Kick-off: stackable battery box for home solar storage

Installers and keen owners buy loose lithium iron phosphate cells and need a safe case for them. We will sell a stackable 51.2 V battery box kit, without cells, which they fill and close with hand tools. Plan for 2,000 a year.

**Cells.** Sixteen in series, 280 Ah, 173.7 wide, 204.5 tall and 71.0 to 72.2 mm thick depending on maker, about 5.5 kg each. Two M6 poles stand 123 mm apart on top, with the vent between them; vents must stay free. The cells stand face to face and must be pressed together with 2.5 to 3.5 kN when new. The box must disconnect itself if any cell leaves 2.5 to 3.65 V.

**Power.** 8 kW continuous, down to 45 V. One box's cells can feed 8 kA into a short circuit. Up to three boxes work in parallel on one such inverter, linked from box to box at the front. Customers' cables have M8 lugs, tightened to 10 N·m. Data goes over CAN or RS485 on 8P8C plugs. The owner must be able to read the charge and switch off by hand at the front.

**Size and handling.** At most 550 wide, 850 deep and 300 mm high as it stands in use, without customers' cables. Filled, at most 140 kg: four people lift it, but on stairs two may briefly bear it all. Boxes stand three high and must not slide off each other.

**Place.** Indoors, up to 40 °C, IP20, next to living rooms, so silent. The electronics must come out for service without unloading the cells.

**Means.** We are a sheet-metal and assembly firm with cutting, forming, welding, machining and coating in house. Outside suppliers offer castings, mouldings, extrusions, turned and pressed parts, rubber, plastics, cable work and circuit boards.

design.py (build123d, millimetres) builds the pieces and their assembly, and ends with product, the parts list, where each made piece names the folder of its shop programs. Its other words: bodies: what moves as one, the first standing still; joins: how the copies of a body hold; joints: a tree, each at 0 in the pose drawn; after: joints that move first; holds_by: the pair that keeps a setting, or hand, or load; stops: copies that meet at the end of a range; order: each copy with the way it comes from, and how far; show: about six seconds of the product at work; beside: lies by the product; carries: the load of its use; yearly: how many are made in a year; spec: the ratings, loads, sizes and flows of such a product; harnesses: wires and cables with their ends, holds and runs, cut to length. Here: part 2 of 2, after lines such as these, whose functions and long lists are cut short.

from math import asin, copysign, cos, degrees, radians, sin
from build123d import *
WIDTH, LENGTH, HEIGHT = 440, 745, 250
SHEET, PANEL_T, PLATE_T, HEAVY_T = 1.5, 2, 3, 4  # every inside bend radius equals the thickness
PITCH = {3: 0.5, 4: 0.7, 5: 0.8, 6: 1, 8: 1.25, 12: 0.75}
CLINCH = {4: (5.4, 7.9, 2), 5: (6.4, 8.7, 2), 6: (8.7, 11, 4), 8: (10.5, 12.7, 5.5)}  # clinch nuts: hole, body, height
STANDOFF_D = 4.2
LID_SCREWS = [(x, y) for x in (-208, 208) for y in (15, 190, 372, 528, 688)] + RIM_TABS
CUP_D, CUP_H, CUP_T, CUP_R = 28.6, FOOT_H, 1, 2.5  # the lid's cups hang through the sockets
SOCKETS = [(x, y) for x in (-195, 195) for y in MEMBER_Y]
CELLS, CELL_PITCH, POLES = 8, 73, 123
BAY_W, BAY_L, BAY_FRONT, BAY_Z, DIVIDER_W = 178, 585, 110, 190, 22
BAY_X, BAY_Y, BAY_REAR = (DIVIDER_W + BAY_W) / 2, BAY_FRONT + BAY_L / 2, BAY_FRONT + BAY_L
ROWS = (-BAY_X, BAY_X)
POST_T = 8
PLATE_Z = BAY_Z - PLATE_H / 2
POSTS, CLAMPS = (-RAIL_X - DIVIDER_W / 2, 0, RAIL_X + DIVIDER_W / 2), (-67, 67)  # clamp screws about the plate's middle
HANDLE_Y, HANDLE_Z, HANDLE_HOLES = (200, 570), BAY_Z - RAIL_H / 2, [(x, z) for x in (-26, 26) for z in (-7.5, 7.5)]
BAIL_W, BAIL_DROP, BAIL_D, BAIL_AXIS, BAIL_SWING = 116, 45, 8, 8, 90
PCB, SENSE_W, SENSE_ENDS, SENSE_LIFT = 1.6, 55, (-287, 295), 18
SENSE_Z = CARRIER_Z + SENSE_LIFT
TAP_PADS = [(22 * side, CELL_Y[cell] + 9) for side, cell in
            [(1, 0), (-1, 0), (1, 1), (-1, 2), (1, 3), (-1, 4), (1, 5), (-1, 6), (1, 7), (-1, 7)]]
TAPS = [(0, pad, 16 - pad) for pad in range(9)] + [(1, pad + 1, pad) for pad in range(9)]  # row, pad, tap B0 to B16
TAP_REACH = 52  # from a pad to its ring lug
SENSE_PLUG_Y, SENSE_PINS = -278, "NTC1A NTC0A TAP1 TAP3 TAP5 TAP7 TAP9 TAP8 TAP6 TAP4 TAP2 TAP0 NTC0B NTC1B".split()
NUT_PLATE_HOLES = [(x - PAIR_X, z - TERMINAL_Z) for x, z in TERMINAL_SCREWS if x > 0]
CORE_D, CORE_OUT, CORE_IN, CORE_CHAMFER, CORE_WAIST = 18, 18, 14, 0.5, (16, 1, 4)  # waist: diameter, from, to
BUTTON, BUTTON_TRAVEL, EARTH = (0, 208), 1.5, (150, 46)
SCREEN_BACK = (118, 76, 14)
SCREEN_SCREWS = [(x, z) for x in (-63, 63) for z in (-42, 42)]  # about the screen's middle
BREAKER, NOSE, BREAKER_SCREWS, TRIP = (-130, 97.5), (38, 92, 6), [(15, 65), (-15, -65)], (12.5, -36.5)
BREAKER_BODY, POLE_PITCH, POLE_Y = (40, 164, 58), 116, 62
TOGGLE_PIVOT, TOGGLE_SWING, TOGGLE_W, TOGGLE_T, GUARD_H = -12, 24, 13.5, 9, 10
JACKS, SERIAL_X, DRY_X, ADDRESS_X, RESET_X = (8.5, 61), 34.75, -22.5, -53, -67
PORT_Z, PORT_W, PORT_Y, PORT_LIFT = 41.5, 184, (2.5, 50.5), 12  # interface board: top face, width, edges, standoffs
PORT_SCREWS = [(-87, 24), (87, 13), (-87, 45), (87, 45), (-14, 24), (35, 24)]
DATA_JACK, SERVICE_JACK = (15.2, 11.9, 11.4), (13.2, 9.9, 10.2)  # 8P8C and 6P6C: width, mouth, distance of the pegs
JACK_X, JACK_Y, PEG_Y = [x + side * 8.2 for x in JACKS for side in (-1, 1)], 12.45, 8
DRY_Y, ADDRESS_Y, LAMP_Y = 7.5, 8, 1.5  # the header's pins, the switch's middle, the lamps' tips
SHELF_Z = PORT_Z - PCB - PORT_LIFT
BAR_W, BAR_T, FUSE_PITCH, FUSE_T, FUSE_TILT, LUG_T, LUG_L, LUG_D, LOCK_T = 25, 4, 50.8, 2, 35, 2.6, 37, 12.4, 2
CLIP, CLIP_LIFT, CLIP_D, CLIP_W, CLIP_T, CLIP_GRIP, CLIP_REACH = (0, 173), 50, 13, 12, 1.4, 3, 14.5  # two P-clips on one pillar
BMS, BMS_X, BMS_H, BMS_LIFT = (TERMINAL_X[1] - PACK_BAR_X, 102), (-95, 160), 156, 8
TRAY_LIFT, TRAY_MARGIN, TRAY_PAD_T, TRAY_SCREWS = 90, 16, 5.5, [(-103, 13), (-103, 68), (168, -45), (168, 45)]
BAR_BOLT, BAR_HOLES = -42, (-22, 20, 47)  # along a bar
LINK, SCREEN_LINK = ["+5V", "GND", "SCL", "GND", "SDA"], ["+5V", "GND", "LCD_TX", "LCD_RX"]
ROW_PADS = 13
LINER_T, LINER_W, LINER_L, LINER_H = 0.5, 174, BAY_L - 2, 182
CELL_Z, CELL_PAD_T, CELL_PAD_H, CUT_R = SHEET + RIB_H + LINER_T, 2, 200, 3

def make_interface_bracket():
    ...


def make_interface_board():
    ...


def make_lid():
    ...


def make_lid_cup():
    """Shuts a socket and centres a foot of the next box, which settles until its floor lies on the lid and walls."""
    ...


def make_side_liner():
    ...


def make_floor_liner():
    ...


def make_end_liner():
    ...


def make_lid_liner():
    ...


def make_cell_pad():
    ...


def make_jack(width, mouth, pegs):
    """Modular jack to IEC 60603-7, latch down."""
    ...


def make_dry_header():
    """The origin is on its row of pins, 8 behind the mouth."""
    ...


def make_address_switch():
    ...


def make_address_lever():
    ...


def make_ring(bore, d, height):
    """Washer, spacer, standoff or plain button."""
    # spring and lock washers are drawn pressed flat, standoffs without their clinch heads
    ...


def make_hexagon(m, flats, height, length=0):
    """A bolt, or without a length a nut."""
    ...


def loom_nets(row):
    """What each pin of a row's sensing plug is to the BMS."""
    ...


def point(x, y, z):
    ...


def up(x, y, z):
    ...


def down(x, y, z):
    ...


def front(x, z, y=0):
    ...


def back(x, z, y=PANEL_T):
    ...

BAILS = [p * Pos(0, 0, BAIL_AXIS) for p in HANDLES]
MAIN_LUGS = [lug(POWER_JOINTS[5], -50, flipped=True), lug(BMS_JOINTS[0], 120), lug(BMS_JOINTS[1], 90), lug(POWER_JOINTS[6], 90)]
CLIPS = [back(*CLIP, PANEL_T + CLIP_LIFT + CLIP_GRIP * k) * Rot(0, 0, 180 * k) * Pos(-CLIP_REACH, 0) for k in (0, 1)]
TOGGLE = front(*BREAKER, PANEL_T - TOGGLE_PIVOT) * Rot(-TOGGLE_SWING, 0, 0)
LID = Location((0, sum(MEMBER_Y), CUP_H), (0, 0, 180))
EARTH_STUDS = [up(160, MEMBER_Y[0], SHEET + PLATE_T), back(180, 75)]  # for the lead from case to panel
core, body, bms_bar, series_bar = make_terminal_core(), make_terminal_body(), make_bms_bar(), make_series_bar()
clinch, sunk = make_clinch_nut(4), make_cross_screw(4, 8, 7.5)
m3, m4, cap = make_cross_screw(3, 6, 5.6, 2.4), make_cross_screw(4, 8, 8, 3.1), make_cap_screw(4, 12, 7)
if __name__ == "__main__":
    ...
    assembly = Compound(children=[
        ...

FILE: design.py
        front(*BUTTON, 1) * make_ring(0, 9, 2.8),  # Button-1
        back(*BUTTON) * make_hexagon(12, 14, 3),  # Button nut-1
        up(0, 0, SHELF_Z) * make_interface_bracket(),  # Interface bracket-1
        *[up(*p, SHELF_Z) * make_ring(3, STANDOFF_D, PORT_LIFT) for p in PORT_SCREWS],  # Interface standoff
        up(0, 0, PORT_Z - PCB) * make_interface_board(),  # Interface board-1
        *[up(x, 0, PORT_Z) * make_jack(*DATA_JACK) for x in JACK_X],  # Data jack
        up(SERIAL_X, 0, PORT_Z) * make_jack(*SERVICE_JACK),  # Service jack-1
        up(DRY_X, DRY_Y, PORT_Z) * make_dry_header(),  # Dry header-1
        up(ADDRESS_X, ADDRESS_Y, PORT_Z) * make_address_switch(),  # Address switch-1
        *[up(ADDRESS_X, ADDRESS_Y, PORT_Z) * p * make_address_lever() for p in GridLocations(2.54, 0, 4, 1)],  # Address lever
        *[up(*p, PORT_Z) * m3 for p in PORT_SCREWS],  # Interface screw
        *[up(x, BAY_Y, CELL_Z - LINER_T) * make_floor_liner() for x in ROWS],  # Floor liner
        *[up(x + side * BAY_W / 2, BAY_Y, CELL_Z + LINER_H / 2) * Rot(0, -90 * side, 0) * make_side_liner()
          for x in ROWS for side in (-1, 1)],  # Side liner
        *[face(x, CELL_Z + LINER_H / 2, y) * make_end_liner() for face, y in ((back, BAY_FRONT), (front, BAY_REAR)) for x in ROWS],  # End liner
        *[up(x, BAY_Y + CELL_PAD_H / 4, CELL_Z + k * CELL_PAD_T) * make_cell_pad() for k in range(ROW_PADS) for x in ROWS],  # Cell pad
        *[up(ROWS[k % 2], BAY_FRONT + BAR_W + 14 * k, CELL_Z) * Rot(0, 0, 90) * series_bar for k in range(2 * CELLS - 1)],  # Series bar
        *[down(ROWS[k % 2] + 5 * (k - 7), BAY_FRONT + 6, CELL_Z) * sunk for k in range(len(LID_SCREWS))],  # Lid screw
        LID * make_lid(),  # Lid-1
        *[LID * Pos(*p, -CUP_H) * make_lid_cup() for p in SOCKETS],  # Lid cup
        LID * Pos(0, BAY_Y - 5, -PANEL_T - LINER_T) * make_lid_liner(),  # Lid liner-1
    ])


def copies(name, count, first=1):
    return [f"{name}-{k}" for k in range(first, first + count)]


def made(material, finish, *names, **more):
    return {name: {"folder": name.lower().replace(" ", "_"), "material": material, "finish": finish, **more} for name in names}


def bought(name, material, finish, grams, *threads):
    return {"bought": name, "material": material, "finish": finish, "grams": grams, "threads": list(threads)}


def thread(d, start, end, x=0, y=0, male=False):
    return {"male": male, "d": d, "pitch": PITCH[d], "from": [x, y, start], "to": [x, y, end]}


def pillar_threads(m, length):
    return thread(m, 1, 2.5 * m), thread(m, length - 1, length - 2.5 * m)


def put(names, way, travel=40):
    return {"put": names, "from": way, "travel": travel}


def joined(how, host, names):
    return [[name, host, how] for name in names]


def socket(board, ref):
    return {"board": board, "ref": f"J{ref}"}


def tap_lead(row, pad, tap):
    # the ring lug is not fixed to the board: it is a free end until the buyer bolts it to a cell's pole
    (x, y), board = TAP_PADS[pad], f"Sensing board-{row + 1}"
    ring = point(ROWS[row] + x, BAY_Y + min(y + TAP_REACH, SENSE_ENDS[1]), SENSE_Z + PCB + 4)
    return {"name": f"Tap lead {row + 1}-B{tap}", "after": f"Thermistor-{2 * row + 1}",
            "ends": {"pad": socket(board, pad + 2), "ring": {"on": board, "by": "ring M6", "at": ring, "out": [0, -6, 1], "row": [-4, 1, 6]}},
            "runs": [["pad", 47, "ring"]], "wires": [[f"POLE{pad}", "pad.1", "ring.1", "AWG22 red silicone", 0.1]]}


def loom(name, after, start, end, way, nets, amps):
    """From plug to plug, pin for pin; returns and thermistors are black."""
    return {"name": name, "after": after, "ends": {"a": start, "b": end}, "runs": [["a", *way, "b"]],
            "wires": [[net, f"a.{pin}", f"b.{pin}", "AWG22 black" if net.startswith(("GND", "CELL_N", "NTC")) else "AWG22 red", amps]
                      for pin, net in enumerate(nets, 1) if not net.endswith("-")]}


def lug_end(k, host):
    return {"on": host, "drawn": f"Main lug-{k + 1}", "by": "ring M8", "at": MAIN_LUGS[k].position, "out": MAIN_LUGS[k].x_axis.direction}


def main_cable(k, host, net, colour, to_clip, to_pole):
    """From the fuse or the BMS, sleeved and through its clip, to the inner pole of a row's first cell."""
    # the pole end is not fixed to the liner: it hangs free in the bay until the buyer bolts it to that cell
    pole = point(copysign(BAY_X - POLES / 2, ROWS[k]), BAY_FRONT + 4, BAY_Z - 28)
    return {"name": f"{net} cable", "after": "Panel screw-1",
            "ends": {"main": lug_end(k, host), "pole": {"on": f"End liner-{k + 1}", "by": "ring M6", "at": pole, "out": ABOVE, "row": BEHIND}},
            "holds": {"clip": {"by": f"Cable clip-{k + 1}", "at": (CLIPS[k] * Pos(0, 0, CLIP_D / 2 + CLIP_T)).position, "along": ABOVE}},
            "runs": [{"via": ["main", to_clip, "clip", to_pole, "pole"], "cover": f"{colour} sleeve"}],
            "wires": [[net, "main.1", "pole.1", f"50 mm2 {colour} silicone", 200]]}


ABOVE, BELOW, AHEAD, BEHIND, LEFT, RIGHT = [0, 0, 1], [0, 0, -1], [0, -1, 0], [0, 1, 0], [-1, 0, 0], [1, 0, 0]
MCCB, HMI = "DC moulded-case breaker 1-pole 250 A 80 V 10 kA", "touch screen 4.3 inch, 5 V 1.2 W"
PUSH = "stainless push button M12, momentary, spring return, 2 A"
HANDLE, DIP = "folding chest handle with 90 degree stop, 80 kg", "piano DIP switch, 4 poles"
RAILS, TERMINAL_BODIES = copies("Side rail", 4), copies("Red terminal body", 2) + copies("Black terminal body", 2)
PORTS = copies("Data jack", 4) + ["Service jack-1", "Dry header-1", "Address switch-1"]
PANEL_STUDS = ["Earth stud-2", "Insulator stud-1", *copies("Pillar stud", 5)]
# the pole screws come with the cells, and the terminal boots with the cables
SUPPLIED = copies("Lid screw", len(LID_SCREWS)) + copies("Series bar", 2 * CELLS - 1)  # fitted once the cells are in

product = {
    "name": "Stackable 51.2 V LFP battery box kit",
    "yearly": 2000,
    "pieces": {
        **made("steel DC01", "black paint", "Tub", "Rear wall", "Front frame", "Rim", "Side rail", "Divider half", "Rear ledge",
               "Board carrier", "Front panel", "Interface bracket", "Lid", "Lid cup"),
        **made("structural steel S355", "black paint", "Rear abutment", "Compression plate", "Cross member"),
        "Post": {"folder": "post", "material": "mild steel S235", "finish": "black paint", "threads": [
            {"male": False, "d": 6, "pitch": PITCH[6], "from": [0, -POST_T / 2, PLATE_Z + z], "to": [0, POST_T / 2, PLATE_Z + z]} for z in CLAMPS]},
        **made("structural steel S355", "black paint", "Handle doubler", threads=[thread(5, 0, HEAVY_T, *p) for p in HANDLE_HOLES]),
        **made("structural steel S355", "zinc steel", "Nut plate", threads=[thread(4, 0, HEAVY_T, *p) for p in NUT_PLATE_HOLES]),
        **made("aluminium 5052-H32", "black anodised aluminium", "BMS tray"),
        **made("copper ETP", "tin", "Positive bar", "Negative bar", "Series bar"),
        **made("copper ETP", "tin", "BMS bar", threads=[thread(3, 0, BAR_T, 0, z) for z in BAR_HOLES]),
        **made("FR4", "green", "Sensing board", "BMS board", "Interface board"),
        **made("G10 laminate", "black plastic", "Side liner", "Floor liner", "End liner"),
        **made("PC V0", "black plastic", "Lid liner"),
        **made("foam", "black foam", "Carrier pad", "Cell pad"),
        **made("silicone", "grey rubber", "Thermal pad", "Tray pad"),
        **made("silicone", "black rubber", "Terminal cap"),
        **made("rubber EPDM", "black rubber", "Foot"),
        **made("aluminium 6063-T6", "aluminium", "Heat sink"),
        "Terminal core": {"folder": "terminal_core", "material": "brass C360", "finish": "tin", "threads": [thread(8, CORE_OUT, -CORE_IN)]},
        "Red terminal body": {"folder": "terminal_body", "material": "PA6-GF30 V0", "finish": "#e02a3c plastic"},
        "Black terminal body": {"folder": "terminal_body", "material": "PA6-GF30 V0", "finish": "black plastic"},
        **{name: {"bought": "CLINCH M4"} for name in ("Frame nut", "Carrier nut")},
        "Rim nut": {"bought": "CLINCH M4", "finish": "black paint"},
        "Earth nut": {"bought": "CLINCH M5"},
        **{name: bought("weld stud ISO 13918 PT M5 x 10", "mild steel", "steel", 1.6, thread(5, 0.8, 10, male=True)) for name in ("Earth stud", "Pillar stud")},
        "Insulator stud": bought("weld stud ISO 13918 PT M8 x 16", "mild steel", "steel", 6, thread(8, 0.8, 16, male=True)),
        "Fuse insulator": bought("busbar insulator 60 high M8, outside 30", "BMC", "red plastic", 90, *pillar_threads(8, POLE_Y - PANEL_T)),
        **{name: bought(f"aluminium round spacer M5 x {length}, threaded, outside 10", "aluminium", "aluminium", length / 5, *pillar_threads(5, length))
           for name, length in (("Tray pillar", TRAY_LIFT), ("Clip pillar", CLIP_LIFT))},
        "Cable clip": bought("nylon P-clip 13 mm, 12 wide, M5, black", "PA6", "black plastic", 1.4),
        "Handle plate": bought(HANDLE, "steel", "black paint", 200),
        "Handle bail": bought(HANDLE, "steel", "black paint", 110),
        **{name: {"bought": "ISO7045 M5x12"} for name in ("Handle screw", "Tray screw", "Clip screw")},
        "Stud washer": bought("serrated lock washer M5, DIN 6798 A", "zinc steel", "zinc steel", 0.2),
        "Stud nut": {"bought": "ISO4032 M5"},
        "Foot nut": {"bought": "CLINCH M6"},
        "Foot bush": bought("steel spacer sleeve 6.2 x 8 x 6", "zinc steel", "zinc steel", 1),
        "Foot screw": {"bought": "ISO7045 M6x16"},
        "Clamp washer": {"bought": "ISO7089 M6"},
        "Clamp screw": {"bought": "ISO4762 M6x25"},
        "BMS standoff": {"bought": f"STANDOFF M3x{BMS_LIFT}"},
        "Sensing standoff": {"bought": f"STANDOFF M3x{SENSE_LIFT}", "finish": "black paint"},
        "Interface standoff": {"bought": f"STANDOFF M3x{PORT_LIFT}"},
        **{name: {"bought": "ISO7045 M3x6"} for name in ("BMS screw", "Sensing screw", "Screen screw", "Interface screw")},
        "Bar screw": {"bought": "ISO7045 M3x5"},
        "Carrier screw": {"bought": "ISO7045 M4x8"},
        "Breaker screw": {"bought": "ISO7045 M4x10"},
        **{name: bought("countersunk screw DIN 965 M4 x 8", "steel", "blackened steel", 1, thread(4, -2.2, -8, male=True))
           for name in ("Panel screw", "Lid screw")},
        "Sink spacer": bought("aluminium round spacer M3 x 5, plain, outside 6", "aluminium", "aluminium", 0.3),
        "Sink screw": {"bought": "ISO7045 M3x16"},
        "Flange washer": bought("spring lock washer M4, DIN 127 B, 4.1 x 7.6 x 0.9", "zinc steel", "zinc steel", 0.2),
        "Flange screw": {"bought": "ISO4762 M4x12", "finish": "stainless steel"},
        "Spring washer": bought("conical spring washer M8, DIN 6796, 8.4 x 18 x 2", "zinc steel", "zinc steel", 3.1),
        "Power bolt": {"bought": "ISO4017 M8x20"},
        "BMS bolt": {"bought": "ISO4017 M8x16"},
        "Power nut": bought("self-clinching nut M8", "zinc steel", "zinc steel", 4, thread(8, -0.9, CLINCH[8][2])),
        "Breaker case": bought(MCCB, "BMC", "white plastic", 520, *[thread(4, 0, -10, *p) for p in BREAKER_SCREWS]),
        "Breaker terminal": bought(MCCB, "silver-plated copper", "silver", 50, thread(8, 0, -18)),
        "Breaker toggle": bought(MCCB, "PA6", "light grey plastic", 4),
        "Breaker flag": bought(MCCB, "PA6", "#a3222a plastic", 8),
        "Breaker test button": bought(MCCB, "PA6", "red plastic", 0.1),
        "Data jack": bought("modular jack 8P8C, unshielded, through-hole", "PBT", "black plastic", 3),
        "Service jack": bought("modular jack 6P6C, unshielded, through-hole", "PBT", "black plastic", 2.6),
        "Dry header": bought("pluggable terminal header 3.81, 4 poles", "PA66", "#35b45a plastic", 1.5),
        "Address switch": bought(DIP, "PBT", "red plastic", 1.5),
        "Address lever": bought(DIP, "PBT", "white plastic", 0.02),
        "Main lug": bought("crimp cable lug M8, 50 mm2", "copper, tinned", "tin", 30),
        "Thermistor": bought("NTC thermistor 10 k, epoxy bead with leads", "epoxy", "black plastic", 0.1),
        "Fuse": bought("bolt-down strip fuse 300 A 80 V 20 kA, sand-filled ceramic body, M8 at 50.8", "copper, tinned", "tin", 40),
        "Screen case": bought(HMI, "ABS", "black plastic", 150, *[thread(3, 0, 5, *p) for p in SCREEN_SCREWS]),
        "Screen glass": bought(HMI, "glass", "#2b303a plastic", 13),
        "Button body": bought(PUSH, "stainless steel 304", "stainless steel", 5, thread(12, 0, -12, male=True)),
        "Button": bought(PUSH, "stainless steel 304", "stainless steel", 0.8),
        "Button nut": bought(PUSH, "nickel brass", "nickel", 1.1, thread(12, 0, 3)),
    },
    "bodies": {"case": ["Tub-1"], "toggle": ["Breaker toggle-1", "Breaker flag-1"], "button": ["Button-1"],
               **{f"bail {k}": [f"Handle bail-{k}"] for k in (1, 2, 3, 4)}},
    "joins": [
        # MIG stitch welds, dressed flush in the bays; the cross members are welded to the floor and, over a small gap, to both side walls;
        # interface bracket and handle doublers are spot welded, the studs stud welded, the cups TIG welded flush in the lid
        *joined("weld", "Tub-1", RAILS + copies("Post", 3) + copies("Cross member", 2) + ["Divider half-1", "Rear wall-1", "Front frame-1", "Rim-1"]),
        *joined("weld", "Divider half-2", ["Divider half-1", "Post-2", "Rear abutment-1", "Rear ledge-1"]),
        *joined("weld", "Divider half-1", ["Post-2", "Rear abutment-1"]),
        *joined("weld", "Post-1", RAILS[::2]), *joined("weld", "Post-3", RAILS[1::2]),
        *joined("weld", "Rear abutment-1", RAILS), *joined("weld", "Rear ledge-1", RAILS[2:] + ["Rear wall-1"]),
        *joined("weld", "Rim-1", ["Rear wall-1", "Front frame-1"]), ["Earth stud-1", "Cross member-1", "weld"],
        *joined("weld", "Front panel-1", ["Interface bracket-1", *PANEL_STUDS]),
        *joined("weld", "Tub-1", copies("Handle doubler", 4)), *joined("weld", "Lid-1", copies("Lid cup", 4)),
        # nuts and standoffs are self-clinching: the sheet flows into their undercut
        *joined("press", "Front frame-1", copies("Frame nut", 10)), *joined("press", "Rim-1", copies("Rim nut", 14)),
        *[[f"Foot nut-{k + 1}", f"Cross member-{k % 2 + 1}", "press"] for k in range(4)],
        *joined("press", "Rear ledge-1", copies("Carrier nut", 8)[1::2]),
        *joined("press", "Compression plate-1", copies("Carrier nut", 8)[::2]), *joined("press", "BMS tray-1", copies("BMS standoff", 8)),
        ["Earth nut-1", "Front panel-1", "press"], *[[f"Power nut-{k}", f"BMS bar-{k}", "press"] for k in (1, 2)],
        *joined("press", "Interface bracket-1", copies("Interface standoff", 6)),
        *[join for k in (1, 2) for join in joined("press", f"Board carrier-{k}", copies("Sensing standoff", 6, 6 * k - 5))],
        # both pads are only tacky: the screws squeeze them onto the MOSFETs and the board's back
        ["Thermal pad-1", "Heat sink-1", "glue"], ["Tray pad-1", "BMS tray-1", "glue"],
        *joined("solder", "BMS board-1", copies("BMS bar", 2)), *joined("solder", "Interface board-1", PORTS),
        *joined("solder", "Sensing board-1", copies("Thermistor", 2)), *joined("solder", "Sensing board-2", copies("Thermistor", 2, 3)),
        *[[name, f"Terminal core-{k}", "overmould"] for k, name in enumerate(TERMINAL_BODIES, 1)],
        *[[f"Terminal cap-{k}", name, "press"] for k, name in enumerate(TERMINAL_BODIES, 1)],
        # carrier pads and liners are stuck on with adhesive film, the outer side liners on the lower rails too
        *[[f"Carrier pad-{k}", f"Board carrier-{k}", "glue"] for k in (1, 2)],
        *joined("glue", "Tub-1", copies("Floor liner", 2)), *joined("glue", "Compression plate-1", copies("End liner", 2)),
        *joined("glue", "Rear abutment-1", copies("End liner", 2, 3)), ["Lid liner-1", "Lid-1", "glue"],
        *[[f"Side liner-{k}", host, "glue"] for k, host in enumerate(("Side rail-3", "Divider half-2", "Divider half-1", "Side rail-4"), 1)],
        # the box stands in its lid's cups; what goes in with the cells lies in the bays, the pads in two piles
        *[[f"Foot-{k}", f"Lid cup-{5 - k}", "rests"] for k in (1, 2, 3, 4)],
        *joined("rests", "Floor liner-1", SUPPLIED[::2]), *joined("rests", "Floor liner-2", SUPPLIED[1::2]),
        *[[upper, lower, "rests"] for upper, lower in zip(copies("Cell pad", 2 * ROW_PADS), copies("Floor liner", 2) + copies("Cell pad", 2 * ROW_PADS))],
    ],
    # the breaker's test button and the reset and address switches also move, inside bought parts, and have no joint
    "joints": [
        # the breaker's own over-centre spring holds the toggle against either stop; the button has its own spring and stops
        {"name": "breaker", "type": "hinge", "on": "case", "moves": "toggle", "at": TOGGLE.position, "axis": RIGHT,
         "range": [0, 2 * TOGGLE_SWING], "holds_by": ["Breaker toggle-1", "Breaker case-1"]},
        {"name": "power", "type": "slide", "on": "case", "moves": "button", "at": front(*BUTTON).position, "axis": BEHIND, "range": [0, BUTTON_TRAVEL]},
        *[{"name": f"handle {k}", "type": "hinge", "on": "case", "moves": f"bail {k}", "at": p.position, "axis": -p.x_axis.direction,
           "range": [0, BAIL_SWING], "holds_by": "hand"} for k, p in enumerate(BAILS, 1)],
    ],
    "stops": [{"joint": "breaker", "at": end, "between": ["Breaker toggle-1", "Breaker case-1"]} for end in (0, 2 * TOGGLE_SWING)]
    + [{"joint": f"handle {k}", "at": BAIL_SWING, "between": [f"Handle bail-{k}", f"Handle plate-{k}"]} for k in (1, 2, 3, 4)],
    "order": [
        {"put": ["Tub-1"]}, put(copies("Handle doubler", 4), ABOVE, HEIGHT),
        *[{"group": f"member {k}", "steps": [{"put": [f"Cross member-{k}"]}, put([f"Foot nut-{k}", f"Foot nut-{k + 2}"], ABOVE)]} for k in (1, 2)],
        put(["@member 1"], ABOVE, HEIGHT), put(["@member 2"], ABOVE, HEIGHT), put(["Earth stud-1"], ABOVE),
        {"group": "divider", "steps": [{"put": ["Divider half-1"]}, put(["Divider half-2"], LEFT)]},
        {"group": "ledge", "steps": [{"put": ["Rear ledge-1"]}, put(copies("Carrier nut", 8)[1::2], BELOW)]},
        {"group": "frame", "steps": [{"put": ["Front frame-1"]}, put(copies("Frame nut", 10), BEHIND)]},
        {"group": "rim", "steps": [{"put": ["Rim-1"]}, put(copies("Rim nut", 14), BELOW)]},
        put(RAILS, BEHIND, LENGTH), put(["@divider"], ABOVE, HEIGHT), put(copies("Post", 3), ABOVE, HEIGHT),
        put(["Rear abutment-1"], BEHIND, 60), put(["@ledge"], BEHIND, 60), put(["Rear wall-1"], BEHIND),
        put(["@frame"], AHEAD), put(["@rim"], ABOVE),
        *[put(copies(name, 4), BELOW) for name in ("Foot", "Foot bush", "Foot screw")],  # the case is coated by now
        *[step for k, way in enumerate((LEFT, LEFT, RIGHT, RIGHT), 1)
          for step in (put([f"Handle plate-{k}", f"Handle bail-{k}"], way), put(copies("Handle screw", 4, 4 * k - 3), way))],
        {"group": "plate", "steps": [{"put": ["Compression plate-1"]}, put(copies("Carrier nut", 8)[::2], BELOW)]},
        *[put(names, AHEAD, 140) for names in (["@plate"], copies("Clamp washer", 6), copies("Clamp screw", 6))],
        put(copies("Floor liner", 2), ABOVE, HEIGHT), put(copies("Side liner", 4) + copies("End liner", 4), ABOVE, HEIGHT),
        *[put(copies("Cell pad", 2, 2 * k + 1), ABOVE, HEIGHT) for k in range(ROW_PADS)], put(SUPPLIED, ABOVE, HEIGHT),
        *[step for k in (1, 2) for step in (
            {"group": f"carrier {k}", "steps": [{"put": [f"Board carrier-{k}"]}, put(copies("Sensing standoff", 6, 6 * k - 5), BELOW),
                                                put([f"Carrier pad-{k}"], BELOW)]}, put([f"@carrier {k}"], ABOVE, 70))],
        put(copies("Carrier screw", 8), ABOVE, 70),
        *[{"group": f"sensing {k}", "steps": [{"put": [f"Sensing board-{k}"]}, put(copies("Thermistor", 2, 2 * k - 1), ABOVE)]} for k in (1, 2)],
        put(["@sensing 1"], ABOVE, 70), put(["@sensing 2"], ABOVE, 70), put(copies("Sensing screw", 12), ABOVE),
        # each terminal body is moulded round its core, not pushed on
        *[{"group": f"terminal {k}", "steps": [{"put": [f"Terminal core-{k}"]}, put([name], AHEAD)]} for k, name in enumerate(TERMINAL_BODIES, 1)],
        {"group": "bracket", "steps": [{"put": ["Interface bracket-1"]}, put(copies("Interface standoff", 6), BELOW)]},
        {"group": "ports", "steps": [{"put": ["Interface board-1"]}, put(PORTS + copies("Address lever", 4), ABOVE)]},
        *[{"group": f"bar {k}", "steps": [{"put": [f"BMS bar-{k}"]}, put([f"Power nut-{k}"], BEHIND)]} for k in (1, 2)],
        {"group": "bms", "steps": [{"put": ["BMS board-1"]}, put(["@bar 1"], AHEAD), put(["@bar 2"], AHEAD), put(copies("Bar screw", 6), BEHIND)]},
        {"group": "sink", "steps": [{"put": ["Heat sink-1"]}, put(["Thermal pad-1"], BEHIND)]},
        {"group": "tray", "steps": [
            {"put": ["BMS tray-1"]}, put(copies("BMS standoff", 8), BEHIND), put(["Tray pad-1"], AHEAD), put(["@bms"], AHEAD),
            put(copies("BMS screw", 6) + copies("Sink spacer", 2), AHEAD), put(["@sink"], AHEAD, 60), put(copies("Sink screw", 2), AHEAD, 60),
            # the main lugs come crimped on their cables
            put(copies("Main lug", 2, 2), AHEAD), put(copies("Spring washer", 2, 8), AHEAD), put(copies("BMS bolt", 2), AHEAD, 60)]},
        {"group": "panel", "steps": [
            {"put": ["Front panel-1"]}, put(["Earth nut-1", *PANEL_STUDS], BEHIND), put(["@bracket"], BEHIND),
            {"put": ["@ports"], "path": [[0, 4, 0], [0, 0, 10], [0, 60, 0]]}, put(copies("Interface screw", 6), ABOVE),
            *[put([f"@terminal {k}"], AHEAD) for k in (1, 2, 3, 4)], put(copies("Nut plate", 2), BEHIND),
            put(copies("Flange washer", 16), AHEAD), put(copies("Flange screw", 16), AHEAD),
            put(["Screen case-1", "Screen glass-1"], AHEAD), put(copies("Screen screw", 4), BEHIND),
            put(["Button body-1", "Button-1"], AHEAD), put(["Button nut-1"], BEHIND),
            put(["Breaker case-1", "Breaker toggle-1", "Breaker flag-1", "Breaker test button-1"] + copies("Breaker terminal", 2), BEHIND),
            put(copies("Breaker screw", 2), AHEAD), put(["Positive bar-1", "Negative bar-1", "Fuse insulator-1"], BEHIND, 70),
            put(["Fuse-1"], BEHIND), put(["Main lug-1"], BEHIND), put(copies("Spring washer", 6), BEHIND), put(copies("Power bolt", 6), BEHIND),
            put(["Stud washer-2"], BEHIND), put(["Stud nut-2"], BEHIND), put(copies("Tray pillar", 4) + ["Clip pillar-1"], BEHIND),
            *[put([name], BEHIND) for name in ("Cable clip-1", "Cable clip-2", "Clip screw-1", "@tray")], put(copies("Tray screw", 4), BEHIND),
            put(["Main lug-4"], ABOVE, 80), put(["Spring washer-7"], BEHIND), put(["Power bolt-7"], BEHIND)]},
        put(["Stud washer-1"], ABOVE), put(["Stud nut-1"], ABOVE),  # the earth lead's rings go on both studs before the washers
        put(["@panel"], AHEAD, 120), put(copies("Panel screw", 10), AHEAD),
        put(copies("Terminal cap", 4), AHEAD),  # each stays on until a cable with its boot takes its place
        # the box is set down in the lid, which is screwed onto the rim once the cells are in
        {"group": "lid", "steps": [{"put": ["Lid-1"]}, put(copies("Lid cup", 4), BELOW), put(["Lid liner-1"], BELOW)]}, put(["@lid"], BELOW),
    ],
    "harnesses": [
        *[tap_lead(*tap) for tap in TAPS],
        *[loom(f"Sensing loom {k}", "Panel screw-1", socket(f"Sensing board-{k}", 1), {**socket("BMS board-1", k), "keyed": "label"}, [length],
               [f"{pin}>{net}" for pin, net in zip(SENSE_PINS, loom_nets(k - 1))], 0.2) for k, length in ((1, 140), (2, 120))],
        loom("Screen loom", "Screen screw-1", socket("Interface board-1", 2),
             {"on": "Screen case-1", "by": "JST XH 4", "at": point(10, SCREEN_BACK[2], 105), "out": BEHIND, "row": RIGHT}, [85], SCREEN_LINK, 0.3),
        loom("Button loom", "Button nut-1", {**socket("BMS board-1", 4), "after": "@tray"},
             {"on": "Button body-1", "by": "solder", "at": point(BUTTON[0], 23, BUTTON[1]), "out": BEHIND, "row": RIGHT, "pitch": 5}, [120, point(50, 45, 200)], ["KEY", "CELL_N"], 0.01),
        loom("Link loom", "Interface screw-1", socket("Interface board-1", 1), {**socket("BMS board-1", 3), "after": "@tray"}, [110, point(-45, 40, 85)], LINK, 0.6),
        {"name": "Earth lead", "after": "Stud nut-1",
         "ends": {end: {"on": f"Earth stud-{k + 1}", "by": "ring M5", "at": (p * Pos(0, 0, 0.8)).position, "out": out, "row": p.z_axis.direction}
                  for k, (end, p, out) in enumerate(zip(("case", "panel"), EARTH_STUDS, (LEFT, ABOVE)))},
         "runs": [["case", 300, point(115, 40, 40), point(115, 25, 110), point(150, 15, 140), "panel"]], "wires": [["PE", "case.1", "panel.1", "6 mm2 green-yellow"]]},
        main_cable(0, "Fuse-1", "B+", "red", 97, 112),
        main_cable(1, "BMS bar-1", "B-", "black", 96, 111),
        {"name": "P- cable", "after": "Power bolt-7", "ends": {"bms": lug_end(2, "BMS bar-2"), "terminal": lug_end(3, "Negative bar-1")},
         "runs": [["bms", 100, "terminal"]], "wires": [["P-", "bms.1", "terminal.1", "50 mm2 black silicone", 200]]},
    ],
    "beside": copies("Lid screw", len(LID_SCREWS)),  # they lie in the bays until the lid goes on
    "show": [{"move": {"breaker": 2 * TOGGLE_SWING}, "seconds": 1}, {"move": {"power": BUTTON_TRAVEL}, "seconds": 0.7},
             {"move": {"power": 0}, "seconds": 0.5}, {"light": True, "seconds": 2}, {"move": {"breaker": 0}, "seconds": 1},
             {"move": {f"handle {k}": BAIL_SWING for k in (1, 2, 3, 4)}, "seconds": 1}],
    "carries": [
        {"on": ["Tub-1"], "newtons": 900},  # its cells, spread over the six ribs
        {"on": ["Rim-1"], "newtons": 2400},  # two full boxes on top, which bear through the lid along the rim's welded edges
        # both rows' clamp force; the rear abutment takes the same the other way, so none of it reaches the feet
        {"on": ["Compression plate-1"], "newtons": 5800, "way": AHEAD}],
    # grams is the kit without cells, ka the breaker's rating; IP20 holds only with the lid on and caps or boots over the terminals
    "spec": {"volts": 51.2, "amps": 200, "ka": 10, "watts_lost": 70, "cooling": "AN", "ip": "IP20", "grams": 38000,
             "loads": [{"on": "Handle plate-1", "newtons": 630, "way": ABOVE}],  # a full box hangs on two handles
             "mates": [["Tub-1", "prismatic bay 280"], ["Terminal core-1", "M8"], ["Terminal core-3", "M8"], ["Earth nut-1", "M5"], ["Fuse-1", "strip fuse 50.8"]]},
}
